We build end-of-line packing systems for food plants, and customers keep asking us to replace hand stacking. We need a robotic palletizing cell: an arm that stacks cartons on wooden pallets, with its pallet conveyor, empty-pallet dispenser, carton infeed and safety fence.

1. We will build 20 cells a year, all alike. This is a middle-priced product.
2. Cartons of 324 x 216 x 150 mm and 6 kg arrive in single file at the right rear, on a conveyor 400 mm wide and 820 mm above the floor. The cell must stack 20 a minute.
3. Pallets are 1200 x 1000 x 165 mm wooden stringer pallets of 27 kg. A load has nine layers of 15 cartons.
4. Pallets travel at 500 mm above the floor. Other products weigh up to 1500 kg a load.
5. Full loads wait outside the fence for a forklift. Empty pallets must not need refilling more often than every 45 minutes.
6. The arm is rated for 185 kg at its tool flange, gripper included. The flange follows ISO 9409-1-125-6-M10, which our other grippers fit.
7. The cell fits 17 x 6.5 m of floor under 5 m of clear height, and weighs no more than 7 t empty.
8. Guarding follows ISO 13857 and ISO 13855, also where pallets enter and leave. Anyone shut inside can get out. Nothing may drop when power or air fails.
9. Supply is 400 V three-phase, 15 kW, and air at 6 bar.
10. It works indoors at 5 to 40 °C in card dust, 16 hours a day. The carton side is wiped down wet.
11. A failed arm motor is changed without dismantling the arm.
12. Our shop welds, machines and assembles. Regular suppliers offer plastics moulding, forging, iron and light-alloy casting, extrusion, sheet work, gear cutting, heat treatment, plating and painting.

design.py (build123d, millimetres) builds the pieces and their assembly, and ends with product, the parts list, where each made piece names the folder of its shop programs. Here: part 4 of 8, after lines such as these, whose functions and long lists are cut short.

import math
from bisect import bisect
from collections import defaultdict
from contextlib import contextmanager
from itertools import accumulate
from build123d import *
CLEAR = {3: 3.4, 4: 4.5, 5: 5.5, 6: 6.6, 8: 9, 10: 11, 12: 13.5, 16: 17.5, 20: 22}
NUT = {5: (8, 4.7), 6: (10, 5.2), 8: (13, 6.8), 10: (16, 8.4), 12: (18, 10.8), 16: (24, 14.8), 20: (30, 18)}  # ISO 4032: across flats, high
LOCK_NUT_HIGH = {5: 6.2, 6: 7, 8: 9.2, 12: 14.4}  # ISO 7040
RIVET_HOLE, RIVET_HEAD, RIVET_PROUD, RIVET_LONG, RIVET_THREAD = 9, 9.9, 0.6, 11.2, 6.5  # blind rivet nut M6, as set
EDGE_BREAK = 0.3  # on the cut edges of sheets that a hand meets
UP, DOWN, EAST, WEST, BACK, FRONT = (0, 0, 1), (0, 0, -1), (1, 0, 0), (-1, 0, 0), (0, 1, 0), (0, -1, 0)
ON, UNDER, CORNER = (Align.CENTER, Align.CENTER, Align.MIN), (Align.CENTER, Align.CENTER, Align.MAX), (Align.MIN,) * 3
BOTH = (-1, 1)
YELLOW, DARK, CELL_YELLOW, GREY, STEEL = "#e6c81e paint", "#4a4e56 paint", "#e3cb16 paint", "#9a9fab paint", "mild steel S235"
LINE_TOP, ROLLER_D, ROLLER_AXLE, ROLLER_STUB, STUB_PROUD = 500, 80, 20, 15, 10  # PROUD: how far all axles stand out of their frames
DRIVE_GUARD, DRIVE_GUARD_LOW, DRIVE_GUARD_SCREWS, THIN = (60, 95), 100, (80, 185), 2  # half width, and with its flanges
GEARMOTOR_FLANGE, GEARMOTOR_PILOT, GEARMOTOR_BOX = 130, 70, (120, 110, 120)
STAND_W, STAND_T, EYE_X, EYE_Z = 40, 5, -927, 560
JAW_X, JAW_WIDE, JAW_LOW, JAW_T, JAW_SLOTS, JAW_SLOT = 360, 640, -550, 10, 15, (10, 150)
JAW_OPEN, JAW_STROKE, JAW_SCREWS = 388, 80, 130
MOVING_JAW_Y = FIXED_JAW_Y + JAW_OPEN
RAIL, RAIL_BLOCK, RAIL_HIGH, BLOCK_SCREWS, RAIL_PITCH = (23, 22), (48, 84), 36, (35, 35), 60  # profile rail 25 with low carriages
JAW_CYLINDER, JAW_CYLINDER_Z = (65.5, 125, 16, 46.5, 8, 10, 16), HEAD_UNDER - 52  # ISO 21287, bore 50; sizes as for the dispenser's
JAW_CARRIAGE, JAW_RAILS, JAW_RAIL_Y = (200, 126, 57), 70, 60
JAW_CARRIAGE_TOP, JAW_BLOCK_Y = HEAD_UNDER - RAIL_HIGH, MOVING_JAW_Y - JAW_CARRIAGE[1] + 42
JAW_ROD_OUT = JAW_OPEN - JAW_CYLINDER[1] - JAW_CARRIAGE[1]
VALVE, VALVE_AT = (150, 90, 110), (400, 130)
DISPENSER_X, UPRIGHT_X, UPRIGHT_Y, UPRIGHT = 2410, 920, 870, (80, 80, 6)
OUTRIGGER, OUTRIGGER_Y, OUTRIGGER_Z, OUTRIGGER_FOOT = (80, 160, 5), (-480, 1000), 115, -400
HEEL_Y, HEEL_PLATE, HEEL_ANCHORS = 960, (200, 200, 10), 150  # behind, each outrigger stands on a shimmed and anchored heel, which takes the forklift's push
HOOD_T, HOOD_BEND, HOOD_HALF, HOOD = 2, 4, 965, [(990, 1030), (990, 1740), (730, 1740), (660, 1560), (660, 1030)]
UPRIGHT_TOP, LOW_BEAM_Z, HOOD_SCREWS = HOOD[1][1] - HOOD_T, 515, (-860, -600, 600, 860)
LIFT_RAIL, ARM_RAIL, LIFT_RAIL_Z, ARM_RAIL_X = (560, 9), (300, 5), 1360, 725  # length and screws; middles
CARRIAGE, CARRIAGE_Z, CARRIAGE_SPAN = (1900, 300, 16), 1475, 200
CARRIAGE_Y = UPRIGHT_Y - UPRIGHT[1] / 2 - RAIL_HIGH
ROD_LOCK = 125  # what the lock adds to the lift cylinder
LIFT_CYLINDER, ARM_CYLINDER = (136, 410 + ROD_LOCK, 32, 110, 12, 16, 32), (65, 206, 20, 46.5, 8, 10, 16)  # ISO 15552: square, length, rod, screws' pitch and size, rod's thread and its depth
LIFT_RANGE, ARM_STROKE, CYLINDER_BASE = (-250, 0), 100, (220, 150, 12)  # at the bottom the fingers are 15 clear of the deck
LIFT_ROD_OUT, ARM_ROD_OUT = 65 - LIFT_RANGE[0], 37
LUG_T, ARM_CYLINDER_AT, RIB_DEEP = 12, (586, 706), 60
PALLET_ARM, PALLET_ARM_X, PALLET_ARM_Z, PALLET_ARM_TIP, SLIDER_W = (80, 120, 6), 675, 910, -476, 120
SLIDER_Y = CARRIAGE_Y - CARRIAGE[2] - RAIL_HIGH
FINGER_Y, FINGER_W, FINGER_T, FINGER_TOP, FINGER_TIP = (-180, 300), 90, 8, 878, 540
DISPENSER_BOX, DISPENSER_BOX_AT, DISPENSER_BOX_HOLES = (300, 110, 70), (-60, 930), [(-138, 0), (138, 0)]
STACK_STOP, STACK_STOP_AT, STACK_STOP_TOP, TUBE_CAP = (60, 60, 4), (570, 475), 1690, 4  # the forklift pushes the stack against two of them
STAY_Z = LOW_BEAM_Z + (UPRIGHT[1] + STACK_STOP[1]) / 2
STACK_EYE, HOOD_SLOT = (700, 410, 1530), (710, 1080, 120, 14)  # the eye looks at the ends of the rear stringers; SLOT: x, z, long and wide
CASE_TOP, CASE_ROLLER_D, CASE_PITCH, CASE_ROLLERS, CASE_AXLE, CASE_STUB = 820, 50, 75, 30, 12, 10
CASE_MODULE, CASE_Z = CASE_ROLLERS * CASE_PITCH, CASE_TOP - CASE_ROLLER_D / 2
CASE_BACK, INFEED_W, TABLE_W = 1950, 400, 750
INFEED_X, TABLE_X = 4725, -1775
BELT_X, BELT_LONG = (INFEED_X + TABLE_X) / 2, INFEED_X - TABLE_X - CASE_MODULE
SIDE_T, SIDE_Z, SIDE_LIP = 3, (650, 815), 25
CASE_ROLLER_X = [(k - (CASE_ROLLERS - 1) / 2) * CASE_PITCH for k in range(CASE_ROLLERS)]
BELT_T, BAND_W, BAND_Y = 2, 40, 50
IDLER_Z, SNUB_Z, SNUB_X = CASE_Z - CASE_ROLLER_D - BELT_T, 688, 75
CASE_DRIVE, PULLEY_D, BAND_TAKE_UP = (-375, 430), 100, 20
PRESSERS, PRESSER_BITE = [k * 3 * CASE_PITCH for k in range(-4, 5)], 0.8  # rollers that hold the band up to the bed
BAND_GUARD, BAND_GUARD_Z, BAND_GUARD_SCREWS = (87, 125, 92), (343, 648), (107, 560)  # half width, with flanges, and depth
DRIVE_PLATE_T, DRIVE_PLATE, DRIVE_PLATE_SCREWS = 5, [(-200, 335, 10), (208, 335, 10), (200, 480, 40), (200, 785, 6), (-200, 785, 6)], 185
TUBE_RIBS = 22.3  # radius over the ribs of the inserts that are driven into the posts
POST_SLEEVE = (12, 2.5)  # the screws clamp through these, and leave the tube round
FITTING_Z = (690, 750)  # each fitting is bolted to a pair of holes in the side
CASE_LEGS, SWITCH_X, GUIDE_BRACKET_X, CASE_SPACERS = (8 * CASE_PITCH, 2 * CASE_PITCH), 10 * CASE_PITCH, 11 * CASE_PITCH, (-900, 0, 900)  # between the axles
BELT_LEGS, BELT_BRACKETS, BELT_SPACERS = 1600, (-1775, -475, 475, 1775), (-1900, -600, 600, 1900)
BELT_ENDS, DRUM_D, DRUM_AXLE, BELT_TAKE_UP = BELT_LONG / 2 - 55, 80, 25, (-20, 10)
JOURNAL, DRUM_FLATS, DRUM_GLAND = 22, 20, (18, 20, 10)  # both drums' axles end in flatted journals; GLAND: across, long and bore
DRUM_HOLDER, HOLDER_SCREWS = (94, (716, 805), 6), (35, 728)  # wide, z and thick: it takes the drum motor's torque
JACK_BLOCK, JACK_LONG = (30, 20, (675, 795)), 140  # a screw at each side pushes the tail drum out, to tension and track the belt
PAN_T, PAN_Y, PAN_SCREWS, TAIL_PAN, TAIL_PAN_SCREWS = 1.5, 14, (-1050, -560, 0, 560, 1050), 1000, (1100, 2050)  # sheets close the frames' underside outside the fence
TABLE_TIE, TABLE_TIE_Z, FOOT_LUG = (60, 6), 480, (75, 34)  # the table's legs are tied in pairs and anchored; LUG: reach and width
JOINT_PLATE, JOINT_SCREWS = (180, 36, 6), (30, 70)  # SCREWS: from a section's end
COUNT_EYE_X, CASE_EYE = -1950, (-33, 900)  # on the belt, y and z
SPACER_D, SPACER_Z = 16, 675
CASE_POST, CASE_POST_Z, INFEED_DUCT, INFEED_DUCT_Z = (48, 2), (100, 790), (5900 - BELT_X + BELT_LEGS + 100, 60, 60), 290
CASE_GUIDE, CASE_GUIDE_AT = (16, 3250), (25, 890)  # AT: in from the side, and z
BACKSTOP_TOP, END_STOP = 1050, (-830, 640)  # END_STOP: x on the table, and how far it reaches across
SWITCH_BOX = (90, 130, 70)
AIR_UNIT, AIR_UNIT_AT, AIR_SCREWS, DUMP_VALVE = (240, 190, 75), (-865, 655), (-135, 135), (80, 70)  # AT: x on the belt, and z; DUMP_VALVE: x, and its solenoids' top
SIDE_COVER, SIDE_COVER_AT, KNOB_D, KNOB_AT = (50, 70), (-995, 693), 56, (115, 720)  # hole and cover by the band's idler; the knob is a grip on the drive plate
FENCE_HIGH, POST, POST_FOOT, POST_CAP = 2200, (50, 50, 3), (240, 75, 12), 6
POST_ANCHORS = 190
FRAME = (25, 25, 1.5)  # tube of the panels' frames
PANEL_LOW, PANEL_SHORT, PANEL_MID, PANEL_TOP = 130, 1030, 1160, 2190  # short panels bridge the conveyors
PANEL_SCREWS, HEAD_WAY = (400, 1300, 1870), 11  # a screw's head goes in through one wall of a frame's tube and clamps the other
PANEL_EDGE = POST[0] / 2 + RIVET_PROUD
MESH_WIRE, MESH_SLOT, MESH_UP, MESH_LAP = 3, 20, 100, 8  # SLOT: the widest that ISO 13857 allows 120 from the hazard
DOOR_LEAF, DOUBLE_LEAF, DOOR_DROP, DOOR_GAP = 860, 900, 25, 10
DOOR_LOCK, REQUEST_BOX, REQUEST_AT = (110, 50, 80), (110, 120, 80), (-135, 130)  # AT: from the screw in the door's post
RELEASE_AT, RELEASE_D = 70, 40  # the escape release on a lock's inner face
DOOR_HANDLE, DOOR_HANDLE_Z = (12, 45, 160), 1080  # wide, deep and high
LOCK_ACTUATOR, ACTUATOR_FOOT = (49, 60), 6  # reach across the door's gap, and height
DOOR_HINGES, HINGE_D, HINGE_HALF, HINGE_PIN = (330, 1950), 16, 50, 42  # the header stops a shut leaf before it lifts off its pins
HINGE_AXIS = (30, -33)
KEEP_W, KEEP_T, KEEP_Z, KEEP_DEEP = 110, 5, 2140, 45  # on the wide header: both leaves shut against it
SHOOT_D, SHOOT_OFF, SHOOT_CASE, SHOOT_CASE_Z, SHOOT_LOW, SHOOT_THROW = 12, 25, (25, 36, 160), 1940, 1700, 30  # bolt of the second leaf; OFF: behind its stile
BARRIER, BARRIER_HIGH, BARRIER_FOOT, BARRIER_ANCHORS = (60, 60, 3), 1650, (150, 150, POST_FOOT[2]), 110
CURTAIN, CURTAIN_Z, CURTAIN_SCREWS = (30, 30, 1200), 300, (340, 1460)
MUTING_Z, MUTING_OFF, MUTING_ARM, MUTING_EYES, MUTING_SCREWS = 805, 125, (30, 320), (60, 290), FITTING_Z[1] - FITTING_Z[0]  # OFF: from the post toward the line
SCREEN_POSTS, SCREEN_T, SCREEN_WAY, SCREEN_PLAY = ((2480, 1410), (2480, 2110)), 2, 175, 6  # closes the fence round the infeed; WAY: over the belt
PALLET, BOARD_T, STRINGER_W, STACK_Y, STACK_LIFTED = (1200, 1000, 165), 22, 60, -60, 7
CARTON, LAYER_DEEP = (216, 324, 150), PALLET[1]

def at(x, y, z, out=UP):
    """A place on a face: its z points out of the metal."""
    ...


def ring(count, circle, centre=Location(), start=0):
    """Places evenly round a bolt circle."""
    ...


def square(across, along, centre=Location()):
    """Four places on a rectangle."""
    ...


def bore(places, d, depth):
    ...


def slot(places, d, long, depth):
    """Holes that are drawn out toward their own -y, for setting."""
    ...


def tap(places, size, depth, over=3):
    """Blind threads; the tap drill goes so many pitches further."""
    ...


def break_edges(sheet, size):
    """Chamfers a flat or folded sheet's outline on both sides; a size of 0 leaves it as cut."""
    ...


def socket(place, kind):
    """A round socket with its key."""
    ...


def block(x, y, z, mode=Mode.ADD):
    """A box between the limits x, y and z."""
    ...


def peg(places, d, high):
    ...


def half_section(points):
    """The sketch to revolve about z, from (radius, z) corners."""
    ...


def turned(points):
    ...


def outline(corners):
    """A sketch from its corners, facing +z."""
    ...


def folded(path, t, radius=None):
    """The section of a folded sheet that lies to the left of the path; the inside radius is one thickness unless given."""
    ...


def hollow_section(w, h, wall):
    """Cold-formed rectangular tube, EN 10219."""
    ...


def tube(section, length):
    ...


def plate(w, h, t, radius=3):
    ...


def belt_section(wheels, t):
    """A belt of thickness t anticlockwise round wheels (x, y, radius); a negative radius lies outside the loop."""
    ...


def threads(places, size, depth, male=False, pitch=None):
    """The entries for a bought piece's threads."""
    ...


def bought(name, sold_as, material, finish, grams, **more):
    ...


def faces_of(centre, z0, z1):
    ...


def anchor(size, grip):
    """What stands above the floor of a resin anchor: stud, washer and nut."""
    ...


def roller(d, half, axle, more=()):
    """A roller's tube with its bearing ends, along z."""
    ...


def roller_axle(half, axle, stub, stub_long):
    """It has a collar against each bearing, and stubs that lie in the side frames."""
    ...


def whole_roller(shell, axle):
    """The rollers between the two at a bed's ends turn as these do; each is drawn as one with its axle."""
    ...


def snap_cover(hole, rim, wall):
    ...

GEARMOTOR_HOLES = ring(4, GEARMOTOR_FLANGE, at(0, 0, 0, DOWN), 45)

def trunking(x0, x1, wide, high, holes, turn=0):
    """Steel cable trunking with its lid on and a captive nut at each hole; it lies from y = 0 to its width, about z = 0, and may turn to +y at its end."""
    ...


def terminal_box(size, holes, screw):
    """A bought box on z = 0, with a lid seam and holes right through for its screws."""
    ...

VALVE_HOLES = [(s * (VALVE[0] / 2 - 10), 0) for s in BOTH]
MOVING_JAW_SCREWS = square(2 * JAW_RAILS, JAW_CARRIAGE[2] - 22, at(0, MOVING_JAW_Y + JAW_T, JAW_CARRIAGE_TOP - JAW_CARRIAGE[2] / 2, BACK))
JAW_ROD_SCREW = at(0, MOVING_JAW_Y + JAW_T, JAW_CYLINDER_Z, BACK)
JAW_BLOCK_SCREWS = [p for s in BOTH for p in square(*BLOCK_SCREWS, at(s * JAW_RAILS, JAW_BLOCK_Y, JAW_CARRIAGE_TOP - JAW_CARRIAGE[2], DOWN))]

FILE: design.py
def make_jaw_carriage():
    wide, deep, high = JAW_CARRIAGE
    with BuildPart() as carriage:
        block((-wide / 2, wide / 2), (MOVING_JAW_Y - deep, MOVING_JAW_Y), (JAW_CARRIAGE_TOP - high, JAW_CARRIAGE_TOP))
        bore(JAW_BLOCK_SCREWS, CLEAR[6], high)
        bore([JAW_ROD_SCREW], CLEAR[10], JAW_T + deep)
        tap([Pos(0, -JAW_T) * p for p in MOVING_JAW_SCREWS], 8, 18)
    return carriage.part


def make_jaw_cylinder():
    return cylinder_body(JAW_CYLINDER)


def make_jaw_cylinder_rod():
    return cylinder_rod(JAW_CYLINDER, JAW_ROD_OUT, JAW_CYLINDER[1] - 21 - JAW_STROKE)


VALVE_SOCKET = at(0, -VALVE[1] / 2, 55, FRONT), "Signal"


def make_valve_block():
    with BuildPart() as valve:
        block((-VALVE[0] / 2, VALVE[0] / 2), (-VALVE[1] / 2, VALVE[1] / 2), (0, 20))
        for x in (-36, 0, 36):
            block((x - 16, x + 16), (-VALVE[1] / 2, VALVE[1] / 2), (20, VALVE[2] - 30))
            peg([at(x, -VALVE[1] / 2 + 20, VALVE[2] - 30)], 28, 30)
        bore([at(x, y, 20) for x, y in VALVE_HOLES], CLEAR[6], 20)
        socket(*VALVE_SOCKET)
    return valve.part


# ---- Pallet dispenser
def rail_holes(rail, z=0):
    return [at(0, (k - (rail[1] - 1) / 2) * RAIL_PITCH, z) for k in range(rail[1])]


def profile_rail(rail):
    with BuildPart() as piece:
        half = RAIL[0] / 2
        side = [(half, 0), (half, 7), (half - 3, 10), (half - 3, 13), (half, 16), (half, RAIL[1])]
        extrude(Plane.XZ * outline([*side, *((-x, z) for x, z in side[::-1])]), amount=rail[0] / 2, both=True)
        bore(rail_holes(rail, RAIL[1]), 7, RAIL[1])
        bore(rail_holes(rail, RAIL[1]), 11, 9)
    return piece.part


def make_lift_rail():
    return profile_rail(LIFT_RAIL)


def make_arm_rail():
    return profile_rail(ARM_RAIL)


BLOCK_HOLES = square(*BLOCK_SCREWS, at(0, 0, RAIL_HIGH))


def rail_block():
    with BuildPart() as piece:
        half = RAIL[0] / 2 + 0.05
        side = [(half, 5.5), (half, 7), (half - 3, 10), (half - 3, 13), (half, 16), (half, RAIL[1] + 0.05)]
        corners = [(RAIL_BLOCK[0] / 2, RAIL_HIGH), (RAIL_BLOCK[0] / 2, 5.5), *side]
        extrude(Plane.XZ * outline([*corners, *((-x, z) for x, z in corners[::-1])]), amount=RAIL_BLOCK[1] / 2, both=True)
        bore(BLOCK_HOLES, 6, 10)
    return piece.part


def make_lift_block():
    return rail_block()


def make_arm_block():
    return rail_block()


def cylinder_holes(size):
    return [p for face in faces_of((0, 0), -size[1], 0) for p in square(size[3], size[3], face)]


def cylinder_body(size):
    """Its front face is z = 0."""
    with BuildPart() as body:
        with BuildSketch():
            RectangleRounded(size[0], size[0], 6)
        extrude(amount=-size[1])
        peg([at(0, 0, 0)], 2 * size[2], 20)
        bore([at(0, 0, 20)], size[2] + 0.1, size[1])
        bore(cylinder_holes(size), size[4], 2 * size[4])
    return body.part


def cylinder_rod(size, out, inside):
    """A rod with a tapped end."""
    with BuildPart() as rod:
        peg([at(0, 0, -inside)], size[2], out + inside)
        tap([at(0, 0, out)], *size[5:])
    return rod.part


def make_lift_cylinder():
    with BuildPart() as body:
        add(cylinder_body(LIFT_CYLINDER))
        with BuildSketch(Plane.XY.offset(-ROD_LOCK)):  # the seam behind the lock
            Rectangle(LIFT_CYLINDER[0], LIFT_CYLINDER[0])
            RectangleRounded(LIFT_CYLINDER[0] - 4, LIFT_CYLINDER[0] - 4, 6, mode=Mode.SUBTRACT)
        extrude(amount=2, mode=Mode.SUBTRACT)
    return body.part


def make_lift_cylinder_rod():
    return cylinder_rod(LIFT_CYLINDER, LIFT_ROD_OUT, LIFT_CYLINDER[1] - 21 + LIFT_RANGE[0])


def make_spreading_cylinder():
    return cylinder_body(ARM_CYLINDER)


def make_spreading_cylinder_rod():
    return cylinder_rod(ARM_CYLINDER, ARM_ROD_OUT, ARM_CYLINDER[1] - 21)


def make_outrigger():
    """It runs along y; its underside is z = 0."""
    with BuildPart() as beam:
        extrude(Plane.XZ.offset(-OUTRIGGER_Y[0]) * Pos(0, OUTRIGGER[1] / 2) * hollow_section(*OUTRIGGER), amount=OUTRIGGER_Y[1] - OUTRIGGER_Y[0], dir=BACK)
        bore([at(0, OUTRIGGER_FOOT, 0, DOWN)], CLEAR[16], OUTRIGGER[2])
    return beam.part


def make_outrigger_cap():
    return plate(*OUTRIGGER[:2], TUBE_CAP, 2 * OUTRIGGER[2])


def make_heel():
    return tube(UPRIGHT, OUTRIGGER_Z - HEEL_PLATE[2])


def make_heel_plate():
    with BuildPart() as piece:
        add(plate(*HEEL_PLATE, 10))
        bore(square(HEEL_ANCHORS, HEEL_ANCHORS, at(0, 0, HEEL_PLATE[2])), CLEAR[12], HEEL_PLATE[2])
    return piece.part


UPRIGHT_FOOT = OUTRIGGER_Z + OUTRIGGER[1]


def make_upright():
    with BuildPart() as post:
        extrude(hollow_section(*UPRIGHT), amount=UPRIGHT_TOP - UPRIGHT_FOOT)
        bore([at(0, -UPRIGHT[1] / 2, LIFT_RAIL_Z - UPRIGHT_FOOT, FRONT) * p for p in rail_holes(LIFT_RAIL)], 6, UPRIGHT[2])
    return post.part


def make_cross_beam():
    with BuildPart() as beam:
        extrude(Plane.YZ * hollow_section(*UPRIGHT), amount=UPRIGHT_X - UPRIGHT[0] / 2, both=True)
        bore([at(x, 0, UPRIGHT[1] / 2) for x in HOOD_SCREWS], 6, UPRIGHT[2])
    return beam.part


def make_stack_stop():
    return tube(STACK_STOP, STACK_STOP_TOP - TUBE_CAP - STAY_Z + STACK_STOP[1] / 2)


def make_stop_stay():
    """It lies on the low beam and reaches over the chain guard."""
    return tube(STACK_STOP, UPRIGHT_Y + UPRIGHT[1] / 2 - STACK_STOP_AT[1] - STACK_STOP[1] / 2)


def make_stop_cap():
    return plate(*STACK_STOP[:2], TUBE_CAP, 2 * STACK_STOP[2])


STACK_EYE_FACE = at(*STACK_EYE, WEST)


def make_stack_eye_bracket():
    x, y, z = STACK_EYE
    with BuildPart() as strip:
        back = STACK_STOP_AT[1] + STACK_STOP[1] / 2
        extrude(Pos(0, 0, z - STAND_W / 2) * folded([(STACK_STOP_AT[0] - 20, back), (x, back), (x, y - 15)], STAND_T), amount=STAND_W, dir=UP)
        bore([STACK_EYE_FACE], 5, STAND_T)
    return strip.part


def make_cylinder_base():
    with BuildPart() as base:
        add(plate(*CYLINDER_BASE))
        bore(square(LIFT_CYLINDER[3], LIFT_CYLINDER[3], at(0, 0, CYLINDER_BASE[2])), CLEAR[12], CYLINDER_BASE[2])
    return base.part


LIFT_BLOCKS = square(2 * UPRIGHT_X, CARRIAGE_SPAN)
ARM_RAILS = [p * Rot(0, 0, 90) for p in square(2 * ARM_RAIL_X, CARRIAGE_SPAN)]


def make_carriage_plate():
    with BuildPart() as piece:
        add(plate(*CARRIAGE, 8))
        top = Pos(0, 0, CARRIAGE[2])
        bore([top * p for place in LIFT_BLOCKS for p in square(*BLOCK_SCREWS, place)], CLEAR[6], CARRIAGE[2])
        bore([top * place * p for place in ARM_RAILS for p in rail_holes(ARM_RAIL)], 6, CARRIAGE[2])
    return piece.part


def lug(wide, reach, past, holes):
    """A plate that is welded on along y = 0; its hole is at y = reach."""
    with BuildPart() as piece:
        extrude(outline([(-wide / 2, 0), (wide / 2, 0), (wide / 2, reach + past, 10), (-wide / 2, reach + past, 10)]), amount=LUG_T, dir=UP)
        for places, d in holes:
            bore([Pos(0, reach, LUG_T) * p for p in places], d, LUG_T)
    return piece.part


def make_lift_lug():
    return lug(240, UPRIGHT_Y - CARRIAGE_Y, 35, [([Pos()], CLEAR[16])])


def make_cylinder_lug():
    return lug(84, CARRIAGE_Y - CARRIAGE[2] - ARM_CYLINDER_AT[1], 37, [([Pos()], 2 * ARM_CYLINDER[2] + 0.5), (square(ARM_CYLINDER[3], ARM_CYLINDER[3]), CLEAR[8])])


def make_slider_rib():
    """It takes the arm's moment up the slider; x runs up from the cylinder's rod, and y = 0 is welded on."""
    low = PALLET_ARM_Z - PALLET_ARM[1] / 2 - CARRIAGE_Z
    with BuildPart() as rib:
        extrude(outline([(low, 0), (60, 0), (60, RIB_DEEP - 18, 10), (-80, RIB_DEEP), (low, RIB_DEEP, 10)]), amount=LUG_T, dir=UP)
        bore([at(0, SLIDER_Y - LUG_T - ARM_CYLINDER_AT[1], LUG_T)], CLEAR[10], LUG_T)
    return rib.part


def make_slider():
    """y = 0 is the carriage's middle."""
    with BuildPart() as piece:
        low, half = PALLET_ARM_Z - PALLET_ARM[1] / 2 - 10 - CARRIAGE_Z, SLIDER_W / 2
        extrude(outline([(-half, low, 6), (half, low, 6), (half, CARRIAGE[1] / 2, 6), (-half, CARRIAGE[1] / 2, 6)]), amount=LUG_T, dir=UP)
        bore([p for s in BOTH for p in square(*BLOCK_SCREWS, at(0, s * CARRIAGE_SPAN / 2, LUG_T))], CLEAR[6], LUG_T)
    return piece.part


FINGER_HOLES = [at(0, s * 25, PALLET_ARM[1] / 2) for s in BOTH]


def make_pallet_arm():
    with BuildPart() as arm:
        extrude(Plane.XZ.offset(-PALLET_ARM_TIP) * hollow_section(*PALLET_ARM), amount=SLIDER_Y - LUG_T - PALLET_ARM_TIP, dir=BACK)
        bore([Pos(0, y) * p for y in FINGER_Y for p in FINGER_HOLES], 6, PALLET_ARM[2])
    return arm.part


def make_pallet_arm_cap():
    return plate(*PALLET_ARM[:2], TUBE_CAP, 2 * PALLET_ARM[2])


def make_pallet_finger():
    """It lies on its arm and reaches toward -x, under a pallet's deck."""
    with BuildPart() as finger:
        top, x, tongue = PALLET_ARM[1] / 2 + FINGER_T, -PALLET_ARM[0] / 2 - FINGER_T - 5, FINGER_TOP - PALLET_ARM_Z
        extrude(Plane.XZ * folded([(PALLET_ARM[0] / 2, top), (x, top), (x, tongue), (FINGER_TIP - PALLET_ARM_X, tongue)], FINGER_T, 10), amount=FINGER_W / 2, both=True)
        bore([p * Pos(0, 0, FINGER_T) for p in FINGER_HOLES], CLEAR[6], FINGER_T)
    return finger.part


def make_hood(edge=EDGE_BREAK):
    with BuildPart() as hood:
        extrude(Plane.YZ * folded(HOOD[1:], HOOD_T, HOOD_BEND), amount=HOOD_HALF, both=True)
        bore([at(x, UPRIGHT_Y, HOOD[1][1]) for x in HOOD_SCREWS], CLEAR[6], HOOD_T)
        bore([at(DISPENSER_BOX_AT[0] + x, DISPENSER_BOX_AT[1] + y, HOOD[1][1]) for x, y in DISPENSER_BOX_HOLES], CLEAR[5], HOOD_T)
        x, z, long, wide = HOOD_SLOT
        slot([at(s * x, HOOD[-1][0], z, FRONT) * Rot(0, 0, 90) * Pos(0, (long - wide) / 2) for s in BOTH], wide, long - wide, HOOD_T)
        break_edges(hood, edge)
    return hood.part


def make_hood_back():
    with BuildPart() as back:
        block((-HOOD_HALF, HOOD_HALF), (HOOD[0][0] - HOOD_T, HOOD[0][0]), (HOOD[0][1], UPRIGHT_TOP))
    return back.part


def make_hood_side(edge=EDGE_BREAK):
    with BuildPart() as side:
        extrude(outline([(y, z, HOOD_BEND + HOOD_T) for y, z in HOOD]), amount=HOOD_T, dir=UP)
        break_edges(side, edge)
    return side.part


def make_dispenser_box():
    return terminal_box(DISPENSER_BOX, DISPENSER_BOX_HOLES, 5)


# ---- Carton infeed
def case_side(long, axles, fittings, spacers, pan):
    """Its inner face is y = 0, and its lip points inward, to +y."""
    with BuildPart() as side:
        extrude(Plane.YZ * folded([(-SIDE_T, SIDE_Z[1]), (-SIDE_T, SIDE_Z[0]), (SIDE_LIP, SIDE_Z[0])], SIDE_T), amount=long / 2 - 0.5, both=True)
        if axles:
            bore([at(x, 0, z, BACK) for x, z in axles], CASE_STUB + 0.3, SIDE_T)
        bore([at(x, 0, z, BACK) for x in fittings for z in FITTING_Z], CLEAR[6], SIDE_T)
        bore([at(s * (long / 2 - x), 0, FITTING_Z[0], BACK) for x in JOINT_SCREWS for s in BOTH], CLEAR[6], SIDE_T)
        bore([at(x, 0, SPACER_Z, BACK) for x in spacers], CLEAR[8], SIDE_T)
        bore(pan_seats(pan), RIVET_HOLE, SIDE_T)
    return side.part


def pan_seats(stations):
    """Under a side's lip."""
    return [at(x, PAN_Y, SIDE_Z[0], DOWN) for x in stations]


def mirrored(values):
    return sorted({s * v for v in values for s in BOTH})


CASE_AXLES = [*((x, CASE_Z) for x in CASE_ROLLER_X), *((x, IDLER_Z) for x in mirrored(CASE_ROLLER_X[:1])), *((x, IDLER_Z + PRESSER_BITE) for x in PRESSERS),
              *((x, SNUB_Z) for x in mirrored([CASE_DRIVE[0] + s * SNUB_X for s in BOTH]))]


COVER_SEAT = at(SIDE_COVER_AT[0], -SIDE_T, SIDE_COVER_AT[1], FRONT)
KNOB_SEAT = at(CASE_DRIVE[0] + KNOB_AT[0], -SIDE_T, KNOB_AT[1], FRONT)


def make_roller_side(edge=EDGE_BREAK):
    with BuildPart() as side:
        add(case_side(CASE_MODULE, CASE_AXLES, mirrored([*CASE_LEGS, SWITCH_X, GUIDE_BRACKET_X, *(CASE_DRIVE[0] + s * DRIVE_PLATE_SCREWS for s in BOTH)]), CASE_SPACERS, PAN_SCREWS))
        bore([COVER_SEAT], SIDE_COVER[0], SIDE_T)
        bore([KNOB_SEAT], CLEAR[6], SIDE_T)
        break_edges(side, edge)
    return side.part


def make_side_cover():
    return snap_cover(*SIDE_COVER, SIDE_T)


PAN_TOP = SIDE_Z[0] - RIVET_PROUD


def pan_holes(stations):
    return [at(x, y, PAN_TOP - PAN_T, DOWN) for x in stations for y in (PAN_Y, INFEED_W - PAN_Y)]


def make_roller_pan(edge=EDGE_BREAK):
    """It is cut round the band guard, and turned up to close the section's end."""
    x, end, (half, flange, deep) = CASE_DRIVE[0], CASE_MODULE / 2 + PAN_T, BAND_GUARD
    with BuildPart() as pan:
        extrude(Plane.XZ * folded([(0.5 - CASE_MODULE / 2, PAN_TOP - PAN_T), (end, PAN_TOP - PAN_T), (end, CASE_Z)], PAN_T), amount=INFEED_W, dir=BACK)
        for wide, y in ((half + 1, deep + 1), (flange + 1, 14)):
            block((x - wide, x + wide), (0, y), (PAN_TOP - PAN_T, PAN_TOP), Mode.SUBTRACT)
        bore(pan_holes(PAN_SCREWS), CLEAR[6], PAN_T)
        break_edges(pan, edge)
    return pan.part


def make_tail_pan(edge=EDGE_BREAK):
    with BuildPart() as pan:
        block((TAIL_PAN, BELT_LONG / 2 - 0.5), (0, INFEED_W), (PAN_TOP - PAN_T, PAN_TOP))
        bore(pan_holes(TAIL_PAN_SCREWS), CLEAR[6], PAN_T)
        break_edges(pan, edge)
    return pan.part


def make_knob():
    with BuildPart() as knob:
        revolve(Plane.XZ * outline([(0, -20), (3, -20), (3, 0), (11, 0), (11, 16), (KNOB_D / 2, 20, 4), (KNOB_D / 2, 36, 8), (0, 36)]), Axis.Z)
    return knob.part

DRUM_Z, BELT_FITTINGS = CASE_TOP - BELT_T - DRUM_D / 2, mirrored([BELT_LEGS, COUNT_EYE_X, *BELT_BRACKETS])


def make_belt_side(edge=EDGE_BREAK):
    with BuildPart() as side:
        add(case_side(BELT_LONG, [], BELT_FITTINGS, BELT_SPACERS, mirrored(TAIL_PAN_SCREWS)))
        bore([at(AIR_UNIT_AT[0] + x, 0, FITTING_Z[0], BACK) for x in AIR_SCREWS], CLEAR[6], SIDE_T)
        bore([at(s * BELT_ENDS + i * HOLDER_SCREWS[0], 0, HOLDER_SCREWS[1], BACK) for s in BOTH for i in BOTH], CLEAR[6], SIDE_T)
        with BuildSketch(Plane.XZ):  # the journals' flats slide in these
            with Locations([(s * (BELT_ENDS + sum(BELT_TAKE_UP) / 2), DRUM_Z) for s in BOTH]):
                RectangleRounded(BELT_TAKE_UP[1] - BELT_TAKE_UP[0] + DRUM_AXLE, DRUM_FLATS + 0.3, 2)
        extrude(amount=SIDE_T, mode=Mode.SUBTRACT)
        break_edges(side, edge)
    return side.part


HOLDER_HOLES = [at(s * HOLDER_SCREWS[0], HOLDER_SCREWS[1], DRUM_HOLDER[2]) for s in BOTH]


def make_drum_holder():
    wide, (low, top), t = DRUM_HOLDER
    with BuildPart() as holder:
        with Locations((0, (low + top) / 2)):
            add(plate(wide, top - low, t, 6))
        with BuildSketch():
            with Locations((0, DRUM_Z)):
                Circle(DRUM_AXLE / 2 + 0.15)
                Rectangle(2 * DRUM_AXLE, DRUM_FLATS + 0.2, mode=Mode.INTERSECT)
        extrude(amount=t, mode=Mode.SUBTRACT)
        bore(HOLDER_HOLES, CLEAR[6], t)
    return holder.part


JACK_Y = -SIDE_T - JACK_BLOCK[1] / 2


def make_jack_block():
    """It lies on a side's outer face."""
    long, thick, z = JACK_BLOCK
    with BuildPart() as piece:
        block((-long / 2, long / 2), (-SIDE_T - thick, -SIDE_T), z)
        bore([at(0, -SIDE_T, z, BACK) for z in FITTING_Z], CLEAR[6], thick)
        bore([at(long / 2, JACK_Y, DRUM_Z, EAST)], 8, long)
    return piece.part


def make_jack_screw():
    with BuildPart() as screw:
        revolve(half_section([(0, -JACK_LONG), (3.4, -JACK_LONG), (4, 0.6 - JACK_LONG), (4, 0), (0, 0)]), Axis.Z)
        with BuildSketch():
            RegularPolygon(NUT[8][0] / 2, 6, major_radius=False)
        extrude(amount=5.3)
    return screw.part


BED_Y = (RIVET_PROUD, INFEED_W - RIVET_PROUD)
BED_HOLES = [at(x, y, FITTING_Z[1], way) for x in BELT_FITTINGS if x > 0 for y, way in zip(BED_Y, (FRONT, BACK))]


def make_belt_bed():
    """One of the two lengths that the belt slides on; the upper screws of the legs and brackets go into its rivet nuts."""
    top, low = CASE_TOP - BELT_T, FITTING_Z[1] - 12
    with BuildPart() as bed:
        extrude(Plane.YZ.offset(0.5) * folded([(BED_Y[1], low), (BED_Y[1], top), (BED_Y[0], top), (BED_Y[0], low)], THIN), amount=BELT_ENDS + BELT_TAKE_UP[0] - DRUM_D / 2 - 5, dir=EAST)
        bore(BED_HOLES, RIVET_HOLE, THIN)
    return bed.part


JOINT_HOLES = [at(s * x, 0, 0, DOWN) for x in JOINT_SCREWS for s in BOTH]


def make_joint_plate():
    with BuildPart() as piece:
        add(plate(*JOINT_PLATE))
        bore(JOINT_HOLES, 6, JOINT_PLATE[2])
    return piece.part


def make_case_eye_stand():
    with BuildPart() as strip:
        path = [(-SIDE_T, FITTING_Z[0] - 15), (-SIDE_T, 790), (CASE_EYE[0], 820), (CASE_EYE[0], CASE_EYE[1] + 55)]
        extrude(Plane.YZ * folded(path, STAND_T), amount=STAND_W / 2, both=True)
        bore([at(0, -SIDE_T, z, BACK) for z in FITTING_Z], CLEAR[6], STAND_T)
        bore([at(0, *CASE_EYE, BACK)], 5, STAND_T)
    return strip.part


def make_infeed_end_roller():
    return roller(CASE_ROLLER_D, INFEED_W / 2 - 4, CASE_AXLE)


def make_infeed_end_roller_axle():
    return roller_axle(INFEED_W / 2, CASE_AXLE, CASE_STUB, SIDE_T + STUB_PROUD)


def make_infeed_roller():
    return whole_roller(make_infeed_end_roller(), make_infeed_end_roller_axle())


def make_table_end_roller():
    return roller(CASE_ROLLER_D, TABLE_W / 2 - 4, CASE_AXLE)


def make_table_end_roller_axle():
    return roller_axle(TABLE_W / 2, CASE_AXLE, CASE_STUB, SIDE_T + STUB_PROUD)


def make_table_roller():
    return whole_roller(make_table_end_roller(), make_table_end_roller_axle())


def make_drum_motor():
    return roller(DRUM_D, INFEED_W / 2 - 4, DRUM_AXLE)


def drum_axle():
    """Its collars lie against the sides."""
    half, end = INFEED_W / 2, INFEED_W / 2 + JOURNAL
    with BuildPart() as axle:
        peg([at(0, 0, -end)], DRUM_AXLE, 2 * end)
        chamfer(axle.edges().filter_by(GeomType.CIRCLE), 1)
        for s in BOTH:
            for i in BOTH:
                block((-DRUM_AXLE, DRUM_AXLE), (i * DRUM_FLATS / 2, i * DRUM_AXLE), (s * half, s * end), Mode.SUBTRACT)
        peg([face * FLIP for face in faces_of((0, 0), -half, half)], DRUM_AXLE + 6, 3.9)
    return axle.part


def make_drum_motor_axle():
    """The lead comes out through its hollow rear journal and a gland."""
    (across, long, way), end = DRUM_GLAND, INFEED_W / 2 + JOURNAL
    with BuildPart() as axle:
        add(drum_axle())
        peg([at(0, 0, end)], across, long)
        bore([at(0, 0, end + long)], way, long + 4 * JOURNAL)
    return axle.part


def make_tail_drum():
    return make_drum_motor()


def make_tail_drum_axle():
    return drum_axle()


def make_infeed_belt():
    with BuildPart() as belt:
        extrude(Plane.XZ * belt_section([(s * BELT_ENDS, DRUM_Z, DRUM_D / 2) for s in (1, -1)], BELT_T), amount=INFEED_W / 2 - 10, both=True)
    return belt.part


def make_drive_band():
    """The flat belt that runs under the rollers and turns them."""
    r, x = CASE_ROLLER_D / 2, CASE_DRIVE[0]
    wheels = [(CASE_ROLLER_X[-1], IDLER_Z, r), (CASE_ROLLER_X[0], IDLER_Z, r), (x - SNUB_X, SNUB_Z, -r - BELT_T), (*CASE_DRIVE, PULLEY_D / 2), (x + SNUB_X, SNUB_Z, -r - BELT_T)]
    with BuildPart() as band:
        extrude(Plane.XZ * belt_section(wheels, BELT_T), amount=BAND_W / 2, both=True)
    return band.part


def side_spacer(long):
    with BuildPart() as rod:
        peg([at(0, 0, 0)], SPACER_D, long)
        tap(faces_of((0, 0), 0, long), 8, 18)
    return rod.part


def make_infeed_spacer():
    return side_spacer(INFEED_W)


def make_table_spacer():
    return side_spacer(TABLE_W)


def make_drive_plate(edge=EDGE_BREAK):
    with BuildPart() as piece:
        extrude(outline(DRIVE_PLATE), amount=DRIVE_PLATE_T, dir=UP)
        shaft = at(0, CASE_DRIVE[1], DRIVE_PLATE_T)
        slot([shaft], GEARMOTOR_PILOT + 0.5, BAND_TAKE_UP, DRIVE_PLATE_T)
        slot(ring(4, GEARMOTOR_FLANGE, shaft, 45), CLEAR[8], BAND_TAKE_UP, DRIVE_PLATE_T)
        bore([at(s * BAND_GUARD_SCREWS[0], BAND_GUARD_SCREWS[1], DRIVE_PLATE_T) for s in BOTH], CLEAR[6], DRIVE_PLATE_T)
        bore([at(s * DRIVE_PLATE_SCREWS, z, DRIVE_PLATE_T) for s in BOTH for z in FITTING_Z], CLEAR[6], DRIVE_PLATE_T)
        bore([at(x - CASE_DRIVE[0], z, DRIVE_PLATE_T) for x, z in CASE_AXLES if abs(x - CASE_DRIVE[0]) < DRIVE_PLATE_SCREWS and z < CASE_Z], CASE_STUB + 3, DRIVE_PLATE_T)
        bore([at(*KNOB_AT, DRIVE_PLATE_T)], CLEAR[6], DRIVE_PLATE_T)
        break_edges(piece, edge)
    return piece.part


def make_band_guard(edge=EDGE_BREAK):
    """It covers the pulley behind the drive plate."""
    (half, flange, y), (low, top), face = BAND_GUARD, BAND_GUARD_Z, THIN - SIDE_T
    with BuildPart() as guard:
        extrude(Pos(0, 0, low + 3 * THIN) * folded([(flange, face), (half, face), (half, y), (-half, y), (-half, face), (-flange, face)], THIN), amount=top - low - 3 * THIN, dir=UP)
        extrude(Plane.YZ * folded([(0, low), (y, low), (y, top)], THIN), amount=half - 3 * THIN, both=True)
        bore([at(s * BAND_GUARD_SCREWS[0], face, BAND_GUARD_SCREWS[1], BACK) for s in BOTH], CLEAR[6], THIN)
        break_edges(guard, edge)
    return guard.part


def make_infeed_motor():
    with BuildPart() as motor:
        revolve(half_section([(0, -3), (GEARMOTOR_PILOT / 2, -3), (GEARMOTOR_PILOT / 2, 0), (85, 0), (85, 24), (62, 40), (62, 80), (58, 80), (58, 220), (0, 220)]), Axis.Z)
        with BuildSketch(Plane.XY.offset(80)):  # cooling fins
            with PolarLocations(61, 24):
                Rectangle(12, 4)
        extrude(amount=140)
        with BuildSketch(Plane.XY.offset(220)):  # fan cowl
            RectangleRounded(136, 136, 40)
        extrude(amount=60)
        fillet(motor.edges().group_by(Axis.Z)[-1], 8)
        with BuildSketch(Plane.XY.offset(280)):
            RectangleRounded(108, 108, 28)
            Rectangle(32, 32, mode=Mode.SUBTRACT)
        extrude(amount=-3, mode=Mode.SUBTRACT)
        block((-45, 45), (50, 120), (90, 190))  # terminal box
        bore([at(0, 0, -3, DOWN)], 20.1, 70)
        tap(GEARMOTOR_HOLES, 8, 16)
    return motor.part


def make_infeed_pulley():
    """The output shaft, with the keyed pulley that it is ordered with."""
    near = BAND_W / 2 + 3 - BAND_Y - SIDE_T - DRIVE_PLATE_T
    with BuildPart() as pulley:
        revolve(half_section([(0, 65), (10, 65), (10, near), (PULLEY_D / 2, near), (PULLEY_D / 2, near - BAND_W - 6), (0, near - BAND_W - 6)]), Axis.Z)
    return pulley.part


POST_HOLES = [at(0, -CASE_POST[0] / 2, z, FRONT) for z in (*FITTING_Z, INFEED_DUCT_Z)]


def make_case_post():
    with BuildPart() as post:
        peg([at(0, 0, CASE_POST_Z[0])], CASE_POST[0], CASE_POST_Z[1] - CASE_POST_Z[0])
        bore([at(0, 0, CASE_POST_Z[1])], CASE_POST[0] - 2 * CASE_POST[1], CASE_POST_Z[1])
        bore(POST_HOLES, POST_SLEEVE[0] + 0.2, CASE_POST[0])
    return post.part


def make_post_sleeve():
    with BuildPart() as sleeve:
        peg([at(0, 0, -CASE_POST[0])], POST_SLEEVE[0], CASE_POST[0])
        bore([at(0, 0, 0)], POST_SLEEVE[0] - 2 * POST_SLEEVE[1], CASE_POST[0])
    return sleeve.part


def ribbed(start, way, ribs):
    """Outline of an insert's shank, from the tube's end inward."""
    core = CASE_POST[0] / 2 - CASE_POST[1] - 1.5
    teeth = [(r, start + way * (4 * k + z)) for k in range(ribs) for r, z in ((core, 2), (TUBE_RIBS, 2), (core, 3))]
    return [(core, start), *teeth, (core, start + way * 4 * ribs), (0, start + way * 4 * ribs)]


def make_tube_foot():
    with BuildPart() as foot:
        z, r = CASE_POST_Z[0], CASE_POST[0] / 2
        revolve(half_section([(0, 0), (52, 0), (52, 7), (14, 24), (8, 30), (8, z - 6), (r, z - 6), (r, z), *ribbed(z, 1, 8)]), Axis.Z)
    return foot.part


def make_table_foot():
    (reach, wide), t = FOOT_LUG, POST_FOOT[2]
    with BuildPart() as foot:
        add(make_tube_foot())
        with BuildSketch():
            with Locations((reach / 2, 0)):
                SlotCenterToCenter(reach, wide)
        extrude(amount=t)
        bore([at(reach, 0, t)], CLEAR[10], t)
    return foot.part


def make_table_tie(edge=EDGE_BREAK):
    """It stands on edge between two posts."""
    with BuildPart() as tie:
        block((-TABLE_TIE[1] / 2, TABLE_TIE[1] / 2), (-SIDE_T, TABLE_W + SIDE_T), (TABLE_TIE_Z - TABLE_TIE[0] / 2, TABLE_TIE_Z + TABLE_TIE[0] / 2))
        break_edges(tie, edge)
    return tie.part


def make_tube_plug():
    with BuildPart() as cap:
        z, r = CASE_POST_Z[1], CASE_POST[0] / 2
        revolve(half_section([(0, z + 3), (r - 1, z + 3), (r, z), *ribbed(z, -1, 3)]), Axis.Z)
    return cap.part


def make_bipod():
    with BuildPart() as base:
        half = [(0, 235), (90, 215, 160), (215, 120, 40), (220, 60), (190, 60), (180, 100, 30), (80, 150, 120), (0, 155)]
        extrude(Plane.XZ * outline([*half, *((-c[0], *c[1:]) for c in half[-2:0:-1])]), amount=16, both=True)
        peg([at(0, 0, 135)], 76, 105)
        for s in BOTH:
            with Locations((s * 205, 0)):
                add(turned([(0, 0), (42, 0), (42, 6), (12, 20), (8, 26), (8, 62), (0, 62)]))
        peg([at(0, -34, z, FRONT) for z in (160, 215)], 17, 11)  # the clamp's screw heads
        bore([at(0, 0, 240)], CASE_POST[0], 105)
    return base.part


def make_guide_bracket():
    """It stands on the side's outer face, y = -SIDE_T, and holds the guide in an eye."""
    with BuildPart() as bracket:
        block((-16, 16), (-SIDE_T - 10, -SIDE_T), (FITTING_Z[0] - 15, SIDE_Z[1] - 20))
        block((-14, 14), (-SIDE_T - 30, -SIDE_T), (FITTING_Z[1] + 15, SIDE_Z[1] - 10))
        peg([at(0, -SIDE_T - 16, SIDE_Z[1] - 20)], 12, 170)
        peg([at(0, -SIDE_T - 16, 950)], 20, 45)
        block((-10, 10), (-SIDE_T - 28, CASE_GUIDE_AT[0] + 9), (CASE_GUIDE_AT[1] - 13, CASE_GUIDE_AT[1] + 13))
        bore([at(10, *CASE_GUIDE_AT, EAST)], CASE_GUIDE[0], 20)
        bore([at(0, -SIDE_T - 10, z, FRONT) for z in FITTING_Z], CLEAR[6], 10)
    return bracket.part


def make_case_guide():
    with BuildPart() as rod:
        peg([at(0, 0, 0)], CASE_GUIDE[0], CASE_GUIDE[1] - 2)
    return rod.part


def make_backstop(edge=EDGE_BREAK):
    """The table's back wall, folded round to stop the row."""
    with BuildPart() as wall:
        y = 2 * SIDE_T
        extrude(Pos(0, 0, FITTING_Z[1] - 20) * folded([(CASE_MODULE / 2, y), (END_STOP[0], y), (END_STOP[0], -END_STOP[1])], SIDE_T), amount=BACKSTOP_TOP - FITTING_Z[1] + 20, dir=UP)
        block((END_STOP[0] - 10, END_STOP[0] + 55), (-END_STOP[1], y), (0, CASE_TOP + 15), Mode.SUBTRACT)
        for s in BOTH:  # clear of the legs
            block((s * CASE_LEGS[0] - 26, s * CASE_LEGS[0] + 26), (0, y), (0, CASE_POST_Z[1] + 10), Mode.SUBTRACT)
        bore([at(x, y, FITTING_Z[1], BACK) for x in BACKSTOP_SCREWS], CLEAR[6], SIDE_T)
        bore([at(x, y, z, BACK) for x, z in CASE_AXLES if x > END_STOP[0] + 70 and z > SNUB_Z], CASE_STUB + 3, SIDE_T)
        break_edges(wall, edge)
    return wall.part


BACKSTOP_SCREWS = (-SWITCH_X, CASE_LEGS[1], GUIDE_BRACKET_X)
SWITCH_HOLES = [(0, s * (FITTING_Z[1] - FITTING_Z[0]) / 2) for s in BOTH]


def make_motor_switch():
    with BuildPart() as box:
        add(terminal_box(SWITCH_BOX, SWITCH_HOLES, 6))
        peg([at(0, 0, SWITCH_BOX[2])], 42, 10)
        block((-5, 5), (-20, 20), (SWITCH_BOX[2], SWITCH_BOX[2] + 26))
    return box.part


INFEED_DUCT_X = (BELT_X - BELT_LEGS, BELT_X + BELT_LEGS, *(INFEED_X - x for x in CASE_LEGS))
INFEED_DUCT_HOLES = [at(x, 0, 0, FRONT) for x in INFEED_DUCT_X]


def make_infeed_duct():
    return trunking(INFEED_DUCT_X[0] - 100, INFEED_DUCT_X[0] - 100 + INFEED_DUCT[0], *INFEED_DUCT[1:], INFEED_DUCT_HOLES)


# ---- Fence
def post_holes(heights, turns=(0, 90, 180, 270)):
    return [Rot(0, 0, turn) * at(POST[0] / 2, 0, z, EAST) for z in heights for turn in turns]


def make_fence_post():
    with BuildPart() as post:
        extrude(hollow_section(*POST), amount=FENCE_HIGH - POST_FOOT[2] - POST_CAP)
        bore(post_holes([z - POST_FOOT[2] for z in PANEL_SCREWS]), RIVET_HOLE, POST[2] + 1)
    return post.part


def make_hung_post():
    with BuildPart() as post:
        extrude(hollow_section(*POST), amount=FENCE_HIGH - PANEL_SHORT - POST_CAP)
        bore(post_holes([z - PANEL_SHORT for z in PANEL_SCREWS[1:]], (90, 270)), RIVET_HOLE, POST[2] + 1)
    return post.part


def make_post_foot():
    with BuildPart() as foot:
        add(plate(*POST_FOOT))
        bore([at(s * POST_ANCHORS / 2, 0, POST_FOOT[2]) for s in BOTH], CLEAR[10], POST_FOOT[2])
        bore([at(0, 0, POST_FOOT[2])], 12, POST_FOOT[2])  # vent
    return foot.part


def make_post_cap():
    with BuildPart() as cap:
        add(plate(*POST[:2], POST_CAP, 2 * POST[2]))
        bore([at(0, 0, POST_CAP)], 6, POST_CAP)
    return cap.part


def stile(low):
    with BuildPart() as piece:
        extrude(hollow_section(*FRAME), amount=PANEL_TOP - low)
        for s, d in ((1, HEAD_WAY), (-1, CLEAR[6])):
            bore([at(s * FRAME[0] / 2, 0, z - low, (s, 0, 0)) for z in PANEL_SCREWS if z > low], d, FRAME[2])
    return piece.part


def make_panel_stile():
    return stile(PANEL_LOW)


def make_short_stile():
    return stile(PANEL_SHORT)


def rail_length(width):
    return width - 2 * PANEL_EDGE - 2 * FRAME[0]


def mesh(width, low=PANEL_LOW):
    """Welded wire mesh: upright wires on the frame, level ones over them. The wires are drawn square."""
    wide, high = rail_length(width) + 2 * MESH_LAP, PANEL_TOP - low - 2 * FRAME[0] + 2 * MESH_LAP
    across, up = math.ceil((wide - MESH_WIRE) / (MESH_SLOT + MESH_WIRE)), round(high / MESH_UP)
    upright = [Solid.make_box(MESH_WIRE, MESH_WIRE, high, Plane(((wide - MESH_WIRE) * k / across, -MESH_WIRE, 0))) for k in range(across + 1)]
    level = [Solid.make_box(wide, MESH_WIRE, MESH_WIRE, Plane((0, -2 * MESH_WIRE, (high - MESH_WIRE) * k / up))) for k in range(up + 1)]
    return Part(Compound(upright + level).wrapped)


def header(width):
    with BuildPart() as piece:
        extrude(hollow_section(*FRAME), amount=width + POST[0])
        for s, d in ((1, HEAD_WAY), (-1, CLEAR[6])):
            bore([at(s * FRAME[0] / 2, 0, POST[0] / 2 + x, (s, 0, 0)) for x in (0, width)], d, FRAME[2])
    return piece.part


def make_wide_door_header():
    return header(1800)


def make_door_header():
    return header(900)


def make_panel_rail_300():
    return tube(FRAME, rail_length(300))


def make_mesh_300():
    return mesh(300)


def make_panel_rail_700():
    return tube(FRAME, rail_length(700))


def make_mesh_700():
    return mesh(700)


def make_panel_rail_800():
    return tube(FRAME, rail_length(800))


def make_mesh_800():
    return mesh(800)


def make_panel_rail_860():
    return tube(FRAME, rail_length(DOOR_LEAF))


def make_mesh_860():
    return mesh(DOOR_LEAF)


def make_panel_rail_900():
    return tube(FRAME, rail_length(900))


def make_mesh_900():
    return mesh(900)


def make_panel_rail_1000():
    return tube(FRAME, rail_length(1000))


def make_mesh_1000():
    return mesh(1000)


def make_panel_rail_1200():
    return tube(FRAME, rail_length(1200))


def make_mesh_1200():
    return mesh(1200)


def make_panel_rail_1500():
    return tube(FRAME, rail_length(1500))


def make_mesh_1500():
    return mesh(1500)


def make_mesh_short_800():
    return mesh(800, PANEL_SHORT)


def make_mesh_short_700():
    return mesh(700, PANEL_SHORT)


def make_door_hinge_pin():
    with BuildPart() as half:
        peg([at(0, 0, -HINGE_HALF)], HINGE_D, HINGE_HALF)
        block((-HINGE_D, 0), (0, -HINGE_AXIS[1] - POST[0] / 2), (-HINGE_HALF, 0))
        peg([at(0, 0, 0)], 9.9, HINGE_PIN)
    return half.part


def make_door_hinge_socket():
    with BuildPart() as half:
        peg([at(0, 0, 0)], HINGE_D, HINGE_HALF)
        extrude(outline([(2, 0), (16, 0), (16, -HINGE_AXIS[1] - FRAME[0] / 2), (6, -HINGE_AXIS[1] - FRAME[0] / 2), (2, 7)]), amount=HINGE_HALF)
        bore([at(0, 0, 0, DOWN)], 10, HINGE_PIN + 2)
    return half.part


def make_left_hinge_pin():
    return mirror(make_door_hinge_pin(), Plane.YZ)


def make_left_hinge_socket():
    return mirror(make_door_hinge_socket(), Plane.YZ)


SHOOT_X = DOOR_GAP + DOUBLE_LEAF - PANEL_EDGE - FRAME[0] / 2  # from the second leaf's post


def make_door_keep():
    """y = 0 is the header's inner face, and x = 0 the doorway's middle."""
    with BuildPart() as keep:
        extrude(Plane.YZ * folded([(0, FENCE_HIGH + FRAME[0] - 5), (0, KEEP_Z), (KEEP_DEEP, KEEP_Z)], KEEP_T), amount=KEEP_W / 2, both=True)
        bore([at(DOUBLE_LEAF - SHOOT_X, SHOOT_OFF, KEEP_Z, DOWN)], SHOOT_D + 2, KEEP_T)
    return keep.part


def make_shoot_bolt_case():
    """y = 0 is welded to the stile."""
    wide, deep, high = SHOOT_CASE
    with BuildPart() as case:
        block((-wide / 2, wide / 2), (0, deep), (SHOOT_CASE_Z, SHOOT_CASE_Z + high))
        fillet(case.edges().filter_by(Axis.Z).group_by(Axis.Y)[-1], 8)
        bore([at(0, SHOOT_OFF, SHOOT_CASE_Z + high)], SHOOT_D + 0.2, high)
    return case.part


def make_shoot_bolt():
    with BuildPart() as bolt:
        r, tip = SHOOT_D / 2, KEEP_Z + SHOOT_THROW - KEEP_T
        with Locations((0, SHOOT_OFF)):
            add(turned([(0, SHOOT_LOW), (r + 8, SHOOT_LOW + 4), (r + 8, SHOOT_LOW + 26), (r, SHOOT_LOW + 30), (r, tip - 6), (r - 3, tip), (0, tip)]))
    return bolt.part


SCREEN_SEATS = [(post, at(post[0] + POST[0] / 2, post[1], z, EAST)) for post in SCREEN_POSTS for z in PANEL_SCREWS[:2]]


def make_infeed_screen(edge=EDGE_BREAK):
    """x runs along the fence. It is slid in from behind, round the conveyor and its duct."""
    (_, first), (_, last) = SCREEN_POSTS
    y0, y1, roof, ear = first - POST[0] / 2, last + POST[0] / 2, CASE_TOP + SCREEN_WAY, PANEL_SCREWS[1] + 25
    duct, duct_back = INFEED_DUCT[2] / 2 + SCREEN_PLAY, CASE_BACK - INFEED_W + INFEED_DUCT[1] + SCREEN_PLAY
    slit = lambda low, high, back: [(y0, high, 5), (back, high, 5), (back, low, 5), (y0, low, 5)]
    with BuildPart() as screen:
        extrude(outline([(y0, PANEL_LOW, 5), (y1, PANEL_LOW, 5), (y1, ear, 5), (y1 - POST[0], ear, 5), (y1 - POST[0], PANEL_SHORT + FRAME[0], 5),
                         (y0 + POST[0], PANEL_SHORT + FRAME[0], 5), (y0 + POST[0], ear, 5), (y0, ear, 5), *slit(SIDE_Z[0] - SCREEN_PLAY, roof, CASE_BACK + SIDE_T + SCREEN_PLAY),
                         *slit(INFEED_DUCT_Z - duct, INFEED_DUCT_Z + duct, duct_back)]), amount=SCREEN_T, dir=UP)
        bore([at(seat.position.Y, seat.position.Z, SCREEN_T) for _, seat in SCREEN_SEATS], CLEAR[6], SCREEN_T)
        break_edges(screen, edge)
    return screen.part


LOCK_THREAD = [at(0, 0, 0, WEST)]


def make_door_lock():
    """It lies against a leaf's free stile, behind the mesh."""
    with BuildPart() as lock:
        block((0, DOOR_LOCK[0]), (-FRAME[1] / 2 + 0.5, DOOR_LOCK[1] - FRAME[1] / 2), (-DOOR_LOCK[2] / 2, DOOR_LOCK[2] / 2))
        fillet(lock.edges().filter_by(Axis.X), 4)
        tap(LOCK_THREAD, 6, 14)
    return lock.part


def make_escape_release():
    """A push on it draws the lock's bolt, with or without power; its stroke is left undrawn."""
    with BuildPart() as button:
        with Locations(at(RELEASE_AT, DOOR_LOCK[1] - FRAME[1] / 2, 0, BACK)):
            add(turned([(0, 0), (8, 0), (8, 14), (RELEASE_D / 2, 14), (RELEASE_D / 2, 21), (RELEASE_D / 2 - 6, 26), (0, 27)]))
    return button.part


def make_door_handle():
    """y = 0 is welded to a leaf's free stile."""
    wide, deep, high = DOOR_HANDLE
    with BuildPart() as handle:
        extrude(Plane.YZ * folded([(0, high / 2), (-deep, high / 2), (-deep, -high / 2), (0, -high / 2)], 10), amount=wide / 2, both=True)
    return handle.part


def make_lock_actuator():
    """It reaches behind the leaf, which shuts against it. The lock's bolt is left undrawn."""
    reach, high = LOCK_ACTUATOR
    front, back = FRAME[1] / 2, DOOR_LOCK[1] - FRAME[1] / 2
    with BuildPart() as actuator:
        extrude(outline([(0, -front), (ACTUATOR_FOOT, -front), (ACTUATOR_FOOT, front), (reach, front), (reach, back, 4), (0, back, 4)]), amount=high / 2, both=True)
        bore([at(ACTUATOR_FOOT, 0, 0, EAST)], CLEAR[6], ACTUATOR_FOOT)
    return actuator.part


def make_request_box():
    with BuildPart() as box:
        x, y = REQUEST_AT
        extrude(outline([(15, -15, 5), (15, 15, 5), (x + 40, y - 20), (x - 10, y - 40), (-5, -15, 5)]), amount=4, dir=UP)
        with Locations((x, y)):
            add(plate(*REQUEST_BOX, 8))
        peg([at(x, y + k * 22, REQUEST_BOX[2]) for k in BOTH], 28, 10)
        bore([at(0, 0, 4)], CLEAR[6], 4)
    return box.part


def make_anchor_m10():
    return anchor(10, POST_FOOT[2])


def muting_seats(side):
    """On the post's side that faces the cell."""
    return [at(0, side * BARRIER[1] / 2, MUTING_Z + s * MUTING_SCREWS / 2, (0, side, 0)) for s in BOTH]


def make_barrier_post():
    with BuildPart() as post:
        extrude(hollow_section(*BARRIER), amount=BARRIER_HIGH - BARRIER_FOOT[2] - POST_CAP)
        bore([at(BARRIER[0] / 2, 0, z - BARRIER_FOOT[2], EAST) for z in CURTAIN_SCREWS], RIVET_HOLE, BARRIER[2] + 1)
        bore([Pos(0, 0, -BARRIER_FOOT[2]) * seat for side in BOTH for seat in muting_seats(side)], RIVET_HOLE, BARRIER[2] + 1)
    return post.part


def make_barrier_foot():
    with BuildPart() as foot:
        add(plate(*BARRIER_FOOT, 10))
        bore([at(0, 0, BARRIER_FOOT[2]), *square(BARRIER_ANCHORS, BARRIER_ANCHORS, at(0, 0, BARRIER_FOOT[2]))], CLEAR[10], BARRIER_FOOT[2])
    return foot.part


def make_barrier_cap():
    return plate(*BARRIER[:2], POST_CAP, 2 * BARRIER[2])


def make_light_curtain():
    with BuildPart() as bar:
        block((0, CURTAIN[0]), (-CURTAIN[1] / 2, CURTAIN[1] / 2), (CURTAIN_Z, CURTAIN_Z + CURTAIN[2]))
        fillet(bar.edges().filter_by(Axis.Z), 4)
        block((CURTAIN[0] - 2, CURTAIN[0]), (-8, 8), (CURTAIN_SCREWS[0] + 30, CURTAIN_SCREWS[1] - 30), Mode.SUBTRACT)  # window
        bore([at(CURTAIN[0], 0, z, EAST) for z in CURTAIN_SCREWS], CLEAR[6], CURTAIN[0])
    return bar.part


def make_muting_arm():
    """A leaving load breaks its two beams in turn. z = 0 lies on the post, and x points to the line."""
    side, long = MUTING_ARM
    with BuildPart() as arm:
        block((-BARRIER[0] / 2, MUTING_OFF + side / 2), (-MUTING_SCREWS / 2 - 12, MUTING_SCREWS / 2 + 12), (0, 4))
        with BuildSketch():
            with Locations((MUTING_OFF, 0)):
                RectangleRounded(side, side, 4)
        extrude(amount=long)
        bore([at(MUTING_OFF + side / 2, 0, z, EAST) for z in MUTING_EYES], 14, 2)
        bore([at(0, s * MUTING_SCREWS / 2, 4) for s in BOTH], CLEAR[6], 4)
    return arm.part


# ---- The work
def make_stringer_pallet():
    long, wide, high = PALLET
    with BuildPart() as pallet:
        notch = lambda x: [(x - 135, BOARD_T), (x - 125, 90, 40), (x + 125, 90, 40), (x + 135, BOARD_T)]
        side = outline([(-long / 2, BOARD_T), *notch(-280), *notch(280), (long / 2, BOARD_T), (long / 2, high - BOARD_T), (-long / 2, high - BOARD_T)])
        for y in (-wide / 2, -STRINGER_W / 2, wide / 2 - STRINGER_W):
            extrude(Plane.XZ.offset(-y) * side, amount=STRINGER_W, dir=BACK)
        for k in range(10):
            block((k * 120.5 - long / 2, k * 120.5 + 115.5 - long / 2), (-wide / 2, wide / 2), (high - BOARD_T, high))
        for x in ((-600, -420), (-140, -5), (5, 140), (420, 600)):
            block(x, (-wide / 2, wide / 2), (0, BOARD_T))
    return pallet.part


def make_carton():
    with BuildPart() as carton:
        Box(CARTON[0] - 4, CARTON[1] - 4, CARTON[2], align=ON)
        chamfer(carton.edges(), 5)
    return carton.part


def layer_pattern():
    """Five cartons in front; behind them three on each side and four between."""
    (a, b, _), front = CARTON, -LAYER_DEEP / 2
    rest = LAYER_DEEP - b
    return ([Pos(k * a, front + b / 2) for k in range(-2, 3)] + [Pos(s * a / 2, front + b + (k + 0.5) * rest / 2) for k in range(2) for s in BOTH]
            + [Pos(s * (a + b / 2), front + b + a / 2 + k * (rest - a) / 2) * Rot(0, 0, 90) for s in (1, -1) for k in range(3)])


def make_carton_layer():
    carton = make_carton().solid()
    return Part(Compound([carton.moved(place) for place in layer_pattern()]).wrapped)


# ---- What each piece is
PIECES = {
    "Nut M16": {"bought": "ISO4032 M16"},
    **{f"Lock nut M{size}": {"bought": f"ISO7040 M{size}"} for size in LOCK_NUT_HIGH},
    **bought("Rivet nut", "small-head steel rivet nut M6 for walls to 3, as set", STEEL, "zinc steel", 3.4, threads=threads([at(0, 0, RIVET_THREAD - RIVET_LONG)], 6, RIVET_THREAD)),
